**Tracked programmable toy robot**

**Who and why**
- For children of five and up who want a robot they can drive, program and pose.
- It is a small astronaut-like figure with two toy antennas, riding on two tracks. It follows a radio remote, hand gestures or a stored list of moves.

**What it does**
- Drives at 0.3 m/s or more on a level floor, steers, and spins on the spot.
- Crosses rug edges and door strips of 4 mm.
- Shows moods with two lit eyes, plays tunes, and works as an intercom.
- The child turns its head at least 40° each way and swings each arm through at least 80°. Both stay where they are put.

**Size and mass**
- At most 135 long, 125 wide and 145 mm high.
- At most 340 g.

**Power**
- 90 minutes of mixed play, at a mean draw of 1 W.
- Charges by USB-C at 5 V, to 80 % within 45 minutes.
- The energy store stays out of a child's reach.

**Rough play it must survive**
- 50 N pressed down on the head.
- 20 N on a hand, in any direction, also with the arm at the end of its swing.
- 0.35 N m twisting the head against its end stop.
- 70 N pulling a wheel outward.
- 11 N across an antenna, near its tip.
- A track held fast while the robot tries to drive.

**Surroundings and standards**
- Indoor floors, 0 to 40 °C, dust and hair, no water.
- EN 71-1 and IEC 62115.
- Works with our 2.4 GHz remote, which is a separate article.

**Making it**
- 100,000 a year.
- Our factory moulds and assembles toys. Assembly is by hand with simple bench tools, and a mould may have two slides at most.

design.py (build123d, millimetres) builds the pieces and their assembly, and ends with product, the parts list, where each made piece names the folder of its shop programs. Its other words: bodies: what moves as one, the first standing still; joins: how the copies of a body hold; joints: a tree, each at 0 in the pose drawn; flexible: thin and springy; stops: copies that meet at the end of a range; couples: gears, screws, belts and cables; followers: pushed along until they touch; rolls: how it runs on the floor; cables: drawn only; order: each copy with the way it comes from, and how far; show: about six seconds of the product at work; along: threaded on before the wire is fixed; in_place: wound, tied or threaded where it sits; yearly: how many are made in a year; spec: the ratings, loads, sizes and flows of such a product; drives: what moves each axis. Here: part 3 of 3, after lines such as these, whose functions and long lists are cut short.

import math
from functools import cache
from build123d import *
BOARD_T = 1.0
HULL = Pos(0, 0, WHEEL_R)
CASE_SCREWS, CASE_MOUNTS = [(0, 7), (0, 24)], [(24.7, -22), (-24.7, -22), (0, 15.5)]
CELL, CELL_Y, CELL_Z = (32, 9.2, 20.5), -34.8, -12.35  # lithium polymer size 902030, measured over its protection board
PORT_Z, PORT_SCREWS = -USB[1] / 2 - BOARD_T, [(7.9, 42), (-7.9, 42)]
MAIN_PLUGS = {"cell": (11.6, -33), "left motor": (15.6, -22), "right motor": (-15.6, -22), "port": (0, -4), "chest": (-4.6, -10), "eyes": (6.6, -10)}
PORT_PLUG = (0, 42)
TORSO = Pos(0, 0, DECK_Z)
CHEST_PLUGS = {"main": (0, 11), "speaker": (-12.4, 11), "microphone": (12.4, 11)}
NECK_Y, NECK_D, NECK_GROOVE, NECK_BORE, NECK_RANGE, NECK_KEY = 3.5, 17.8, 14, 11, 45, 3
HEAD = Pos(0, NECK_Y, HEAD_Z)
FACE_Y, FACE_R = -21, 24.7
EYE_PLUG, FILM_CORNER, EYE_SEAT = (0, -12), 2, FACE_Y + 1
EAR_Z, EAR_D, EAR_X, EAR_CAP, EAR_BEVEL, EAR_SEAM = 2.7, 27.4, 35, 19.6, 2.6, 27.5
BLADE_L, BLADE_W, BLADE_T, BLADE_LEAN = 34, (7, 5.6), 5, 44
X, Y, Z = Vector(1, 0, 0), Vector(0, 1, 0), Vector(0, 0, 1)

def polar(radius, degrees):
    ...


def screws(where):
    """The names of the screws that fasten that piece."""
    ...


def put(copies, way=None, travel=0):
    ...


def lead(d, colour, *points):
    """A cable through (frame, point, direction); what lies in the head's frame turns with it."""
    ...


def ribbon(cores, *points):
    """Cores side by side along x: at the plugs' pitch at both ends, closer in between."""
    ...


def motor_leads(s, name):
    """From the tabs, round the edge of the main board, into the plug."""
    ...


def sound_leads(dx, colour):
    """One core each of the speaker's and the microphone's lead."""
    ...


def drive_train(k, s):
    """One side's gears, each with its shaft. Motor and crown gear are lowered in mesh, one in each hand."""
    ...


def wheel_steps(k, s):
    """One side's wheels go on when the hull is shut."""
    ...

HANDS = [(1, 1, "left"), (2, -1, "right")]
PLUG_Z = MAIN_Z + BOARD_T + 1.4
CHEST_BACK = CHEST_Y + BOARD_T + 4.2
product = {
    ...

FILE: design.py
    # Rails: VBUS 5 V 0.5 A from the USB socket to the charger; VBAT 3.7 V 2 A from the cell, behind a resettable fuse; VSW 3.7 V 2 A behind
    # the main board's MOSFET, which the slide switch turns on and off; +3V3 0.2 A from the regulator for controller, sound memory, radio and eyes.
    # Cell and thermistor: three-way lead. Each motor: one DRV8213 bridge on VSW, which limits it to 0.83 A in starting and reversing too, by
    # its own pair and a plug of 1 A; with sound, sensor and eyes the peak is 1.9 A. Emitters, receiver, button, microphone and the speaker's
    # bridge amplifier: chest board on VSW, by the nine-way lead. Eyes: two shift registers and five row MOSFETs on +3V3, by the five-way
    # lead through the neck. Socket, switch and charge lamp: port board, by the four-way lead. There are no brakes or encoders.
    # Each lead ends in a keyed plug, and is drawn up to its socket
    "cables": [
        *(cable for k, s, name in HANDS for cable in motor_leads(s, name)),
        *(lead(0.8, colour, (HULL, (CELL[0] / 2, CELL_Y + dy + 1, 3.6), X), (HULL, (19.4, CELL_Y + dy + 1, 7.1), Z), (HULL, (MAIN_PLUGS["cell"][0] + 2.4, MAIN_PLUGS["cell"][1] + dy, PLUG_Z - 0.6), -X))
          for colour, dy in (("red", -1.2), ("yellow", 0), ("black", 1.2))),
        *ribbon(4, (HULL, (*PORT_PLUG, PORT_Z + BOARD_T + 4.2), Z), (HULL, (4, 35, 8), -Y), (HULL, (0, 24, 8), -Y), (HULL, (0, 12, 8), -Y), (HULL, (0, MAIN_PLUGS["port"][1] + 2.6, PLUG_Z), -Y)),
        # Both leads to the figure lie in a loop, so that the top lifts 30 mm off the hull before they are unplugged
        *ribbon(9, (HULL, (*MAIN_PLUGS["chest"], PLUG_Z + 2.8), Z), (TORSO, (-5.4, -1, 6.5), Y), (TORSO, (-5.8, 12, 14), Z), (TORSO, (-5.4, 2, 21), -Y), (TORSO, (-2.5, -6, 15), (0, -0.5, -1)),
                (TORSO, (0, CHEST_BACK, CHEST_PLUGS["main"][1]), -Y)),
        *ribbon(5, (HULL, (*MAIN_PLUGS["eyes"], PLUG_Z + 2.8), Z), (TORSO, (6.6, -1, 5), Y), (TORSO, (6.6, 9.5, 5), Y), (TORSO, (6.6, 14.5, 10), Z), (TORSO, (6.6, 9.5, 15), -Y), (TORSO, (6.6, 1, 15), -Y),
                (TORSO, (5.5, -4, 20), Z), (TORSO, (0, NECK_Y, 28), Z), (HEAD, (0, 0, -24), Z), (HEAD, (0, -6, EYE_PLUG[1]), -Y), (HEAD, (0, FACE_Y + 4.2, EYE_PLUG[1]), -Y)),
        # The leads of speaker and microphone are long enough to be plugged in with the chest 45 mm off
        *sound_leads(0.5, "red"), *sound_leads(-0.5, "black")],
    "order": [
        *(step for k, s, name in HANDS for step in drive_train(k, s)),
        # The base carries each shaft in its seats; a spur gear rolls into mesh as it is lowered
        {"group": "gearbox", "steps": [put("Gearbox base-1"), *(put(f"@{stage} {k}", Z, 25) for k in (1, 2) for stage in ("motor", "middle", "output")),
                                       put("Gearbox lid-1", Z, 15), put(screws("gearbox"), Z, 20)]},
        {"group": "face", "steps": [put("Face plate-1"), put("Visor-1", Y, 15)]},
        {"group": "eyes", "steps": [put("Eye mask-1"), put("Diffuser-1", -Y, 8), put("Eye board-1", Y, 8)]},
        {"group": "head front", "steps": [put("Head front-1"), put("@eyes", -Y, 12), put(screws("eye board"), Y, 30), put("@face", -Y, 15), put(screws("face"), Y, 30)]},
        {"group": "head", "steps": [put("@head front"), put(["Left ear-1", "Right ear-1"], Y, 20), put("Head back-1", Y, 30), put("Crown-1", Z, 20), put(screws("head"), Y, 35)]},
        {"group": "head and collar", "steps": [put("@head"), put("Collar-1", -Z, 25)]},
        *({"group": f"{name} arm", "steps": [put(f"Outer arm-{k}"), put(f"Hand-{k}", -s * X, 12), put(f"Inner arm-{k}", -s * X, 8), put(screws("arms")[k - 1], -s * X, 20)]} for k, s, name in HANDS),
        {"group": "chest board", "steps": [put("Chest board-1"), put(["Emitter-1", "Emitter-2", "Receiver-1"], -Y, 6), put(["Tact switch case-1", "Tact switch plunger-1"], -Y, 12)]},
        {"group": "chest", "steps": [put("Torso front-1"), put("Button-1", Y, 35), put("Sensor bezel-1", Y, 35), put("@chest board", Y, 35), put(screws("chest board"), Y, 30)]},
        {"group": "figure", "steps": [put("Torso back-1"), put(["Speaker-1", "Microphone-1"], -Y, 35), put(["Friction pad-1", "Friction pad-2", "Friction pad-3"], -Y, 25),
                                      put("@head and collar", -Y, 45), put(["@left arm", "@right arm"], -Y, 20), put("@chest", -Y, 45), put(screws("torso"), Y, 45)]},
        {"group": "top", "steps": [put("Upper hull-1"), put("@figure", Z, 10), put(screws("deck"), -Z, 22)]},
        {"group": "port board", "steps": [put("Port board-1"), put("USB socket-1", Z, 6), put(["Switch case-1", "Switch slider-1"], Z, 6)]},
        {"group": "cell", "steps": [put("Cell-1"), put("Cell pad-1", -Z, 5), put("Cell pad-2", Z, 5), put("Cell liner-1", -Y, 5)]},
        put("Lower hull-1"), put("@port board", Z, 15), put(screws("port board"), Z, 15), put("@gearbox", Z, 40), put([f"Mounting screw-{k + 1}" for k in range(len(CASE_MOUNTS))], Z, 25),
        put(["Idler axle-1", "Idler axle-2"], Z, 20), put("@cell", Z, 30), put("Main board-1", Z, 10), put(screws("main board"), Z, 12),
        put(["Left pod-1", "Right pod-1"], Z, 25), put("@top", Z, 30), put(screws("hull"), -Z, 25),
        *(step for k, s, name in HANDS for step in wheel_steps(k, s)),
        {"put": ["Track-1", "Track-2"], "in_place": "wound"}],  # the endless tracks are stretched over the wheels
    # The motors drive the tracks; head and arms are posed by hand
    "show": [
        {"light": True, "seconds": 0.5},
        {"move": {"roll": 150}, "seconds": 1.5},
        {"move": {"head": 40, "left arm": 60, "right arm": -20}, "seconds": 1},
        {"move": {"head": -40, "left arm": -20, "right arm": 60}, "seconds": 1.2},
        {"move": {"roll": 0, "head": 0, "left arm": 0, "right arm": 0}, "seconds": 1.8}],
    "spec": {"size": [112, 120, 130], "grams": 305, "volts": 3.7, "watts": 1, "run_hours": 1.5,  # the watts are the mean in play; driving takes 2
             # A child leans on the head, forces an arm or the neck against its stop, pulls at a wheel, twists an ear by its antenna and pushes a hand aside
             "loads": [{"on": "Crown-1", "newtons": 50, "way": [0, 0, -1]}, {"joint": "left arm", "newtons": 20}, {"joint": "head", "newton_metres": 0.35},
                       *({"on": wheel, "newtons": 70, "way": [1, 0, 0]} for wheel in ("Wheel-1", "Wheel-3")),
                       {"on": "Left ear-1", "newtons": 11, "way": [0, *polar(1, -BLADE_LEAN)], "at": list((HEAD * Pos(EAR_SEAM, 0, EAR_Z) * Pos(0, *polar(BLADE_L - 2, 90 - BLADE_LEAN))).position)},
                       {"on": "Hand-1", "newtons": 20, "way": [1, 0, 0]}]},
}
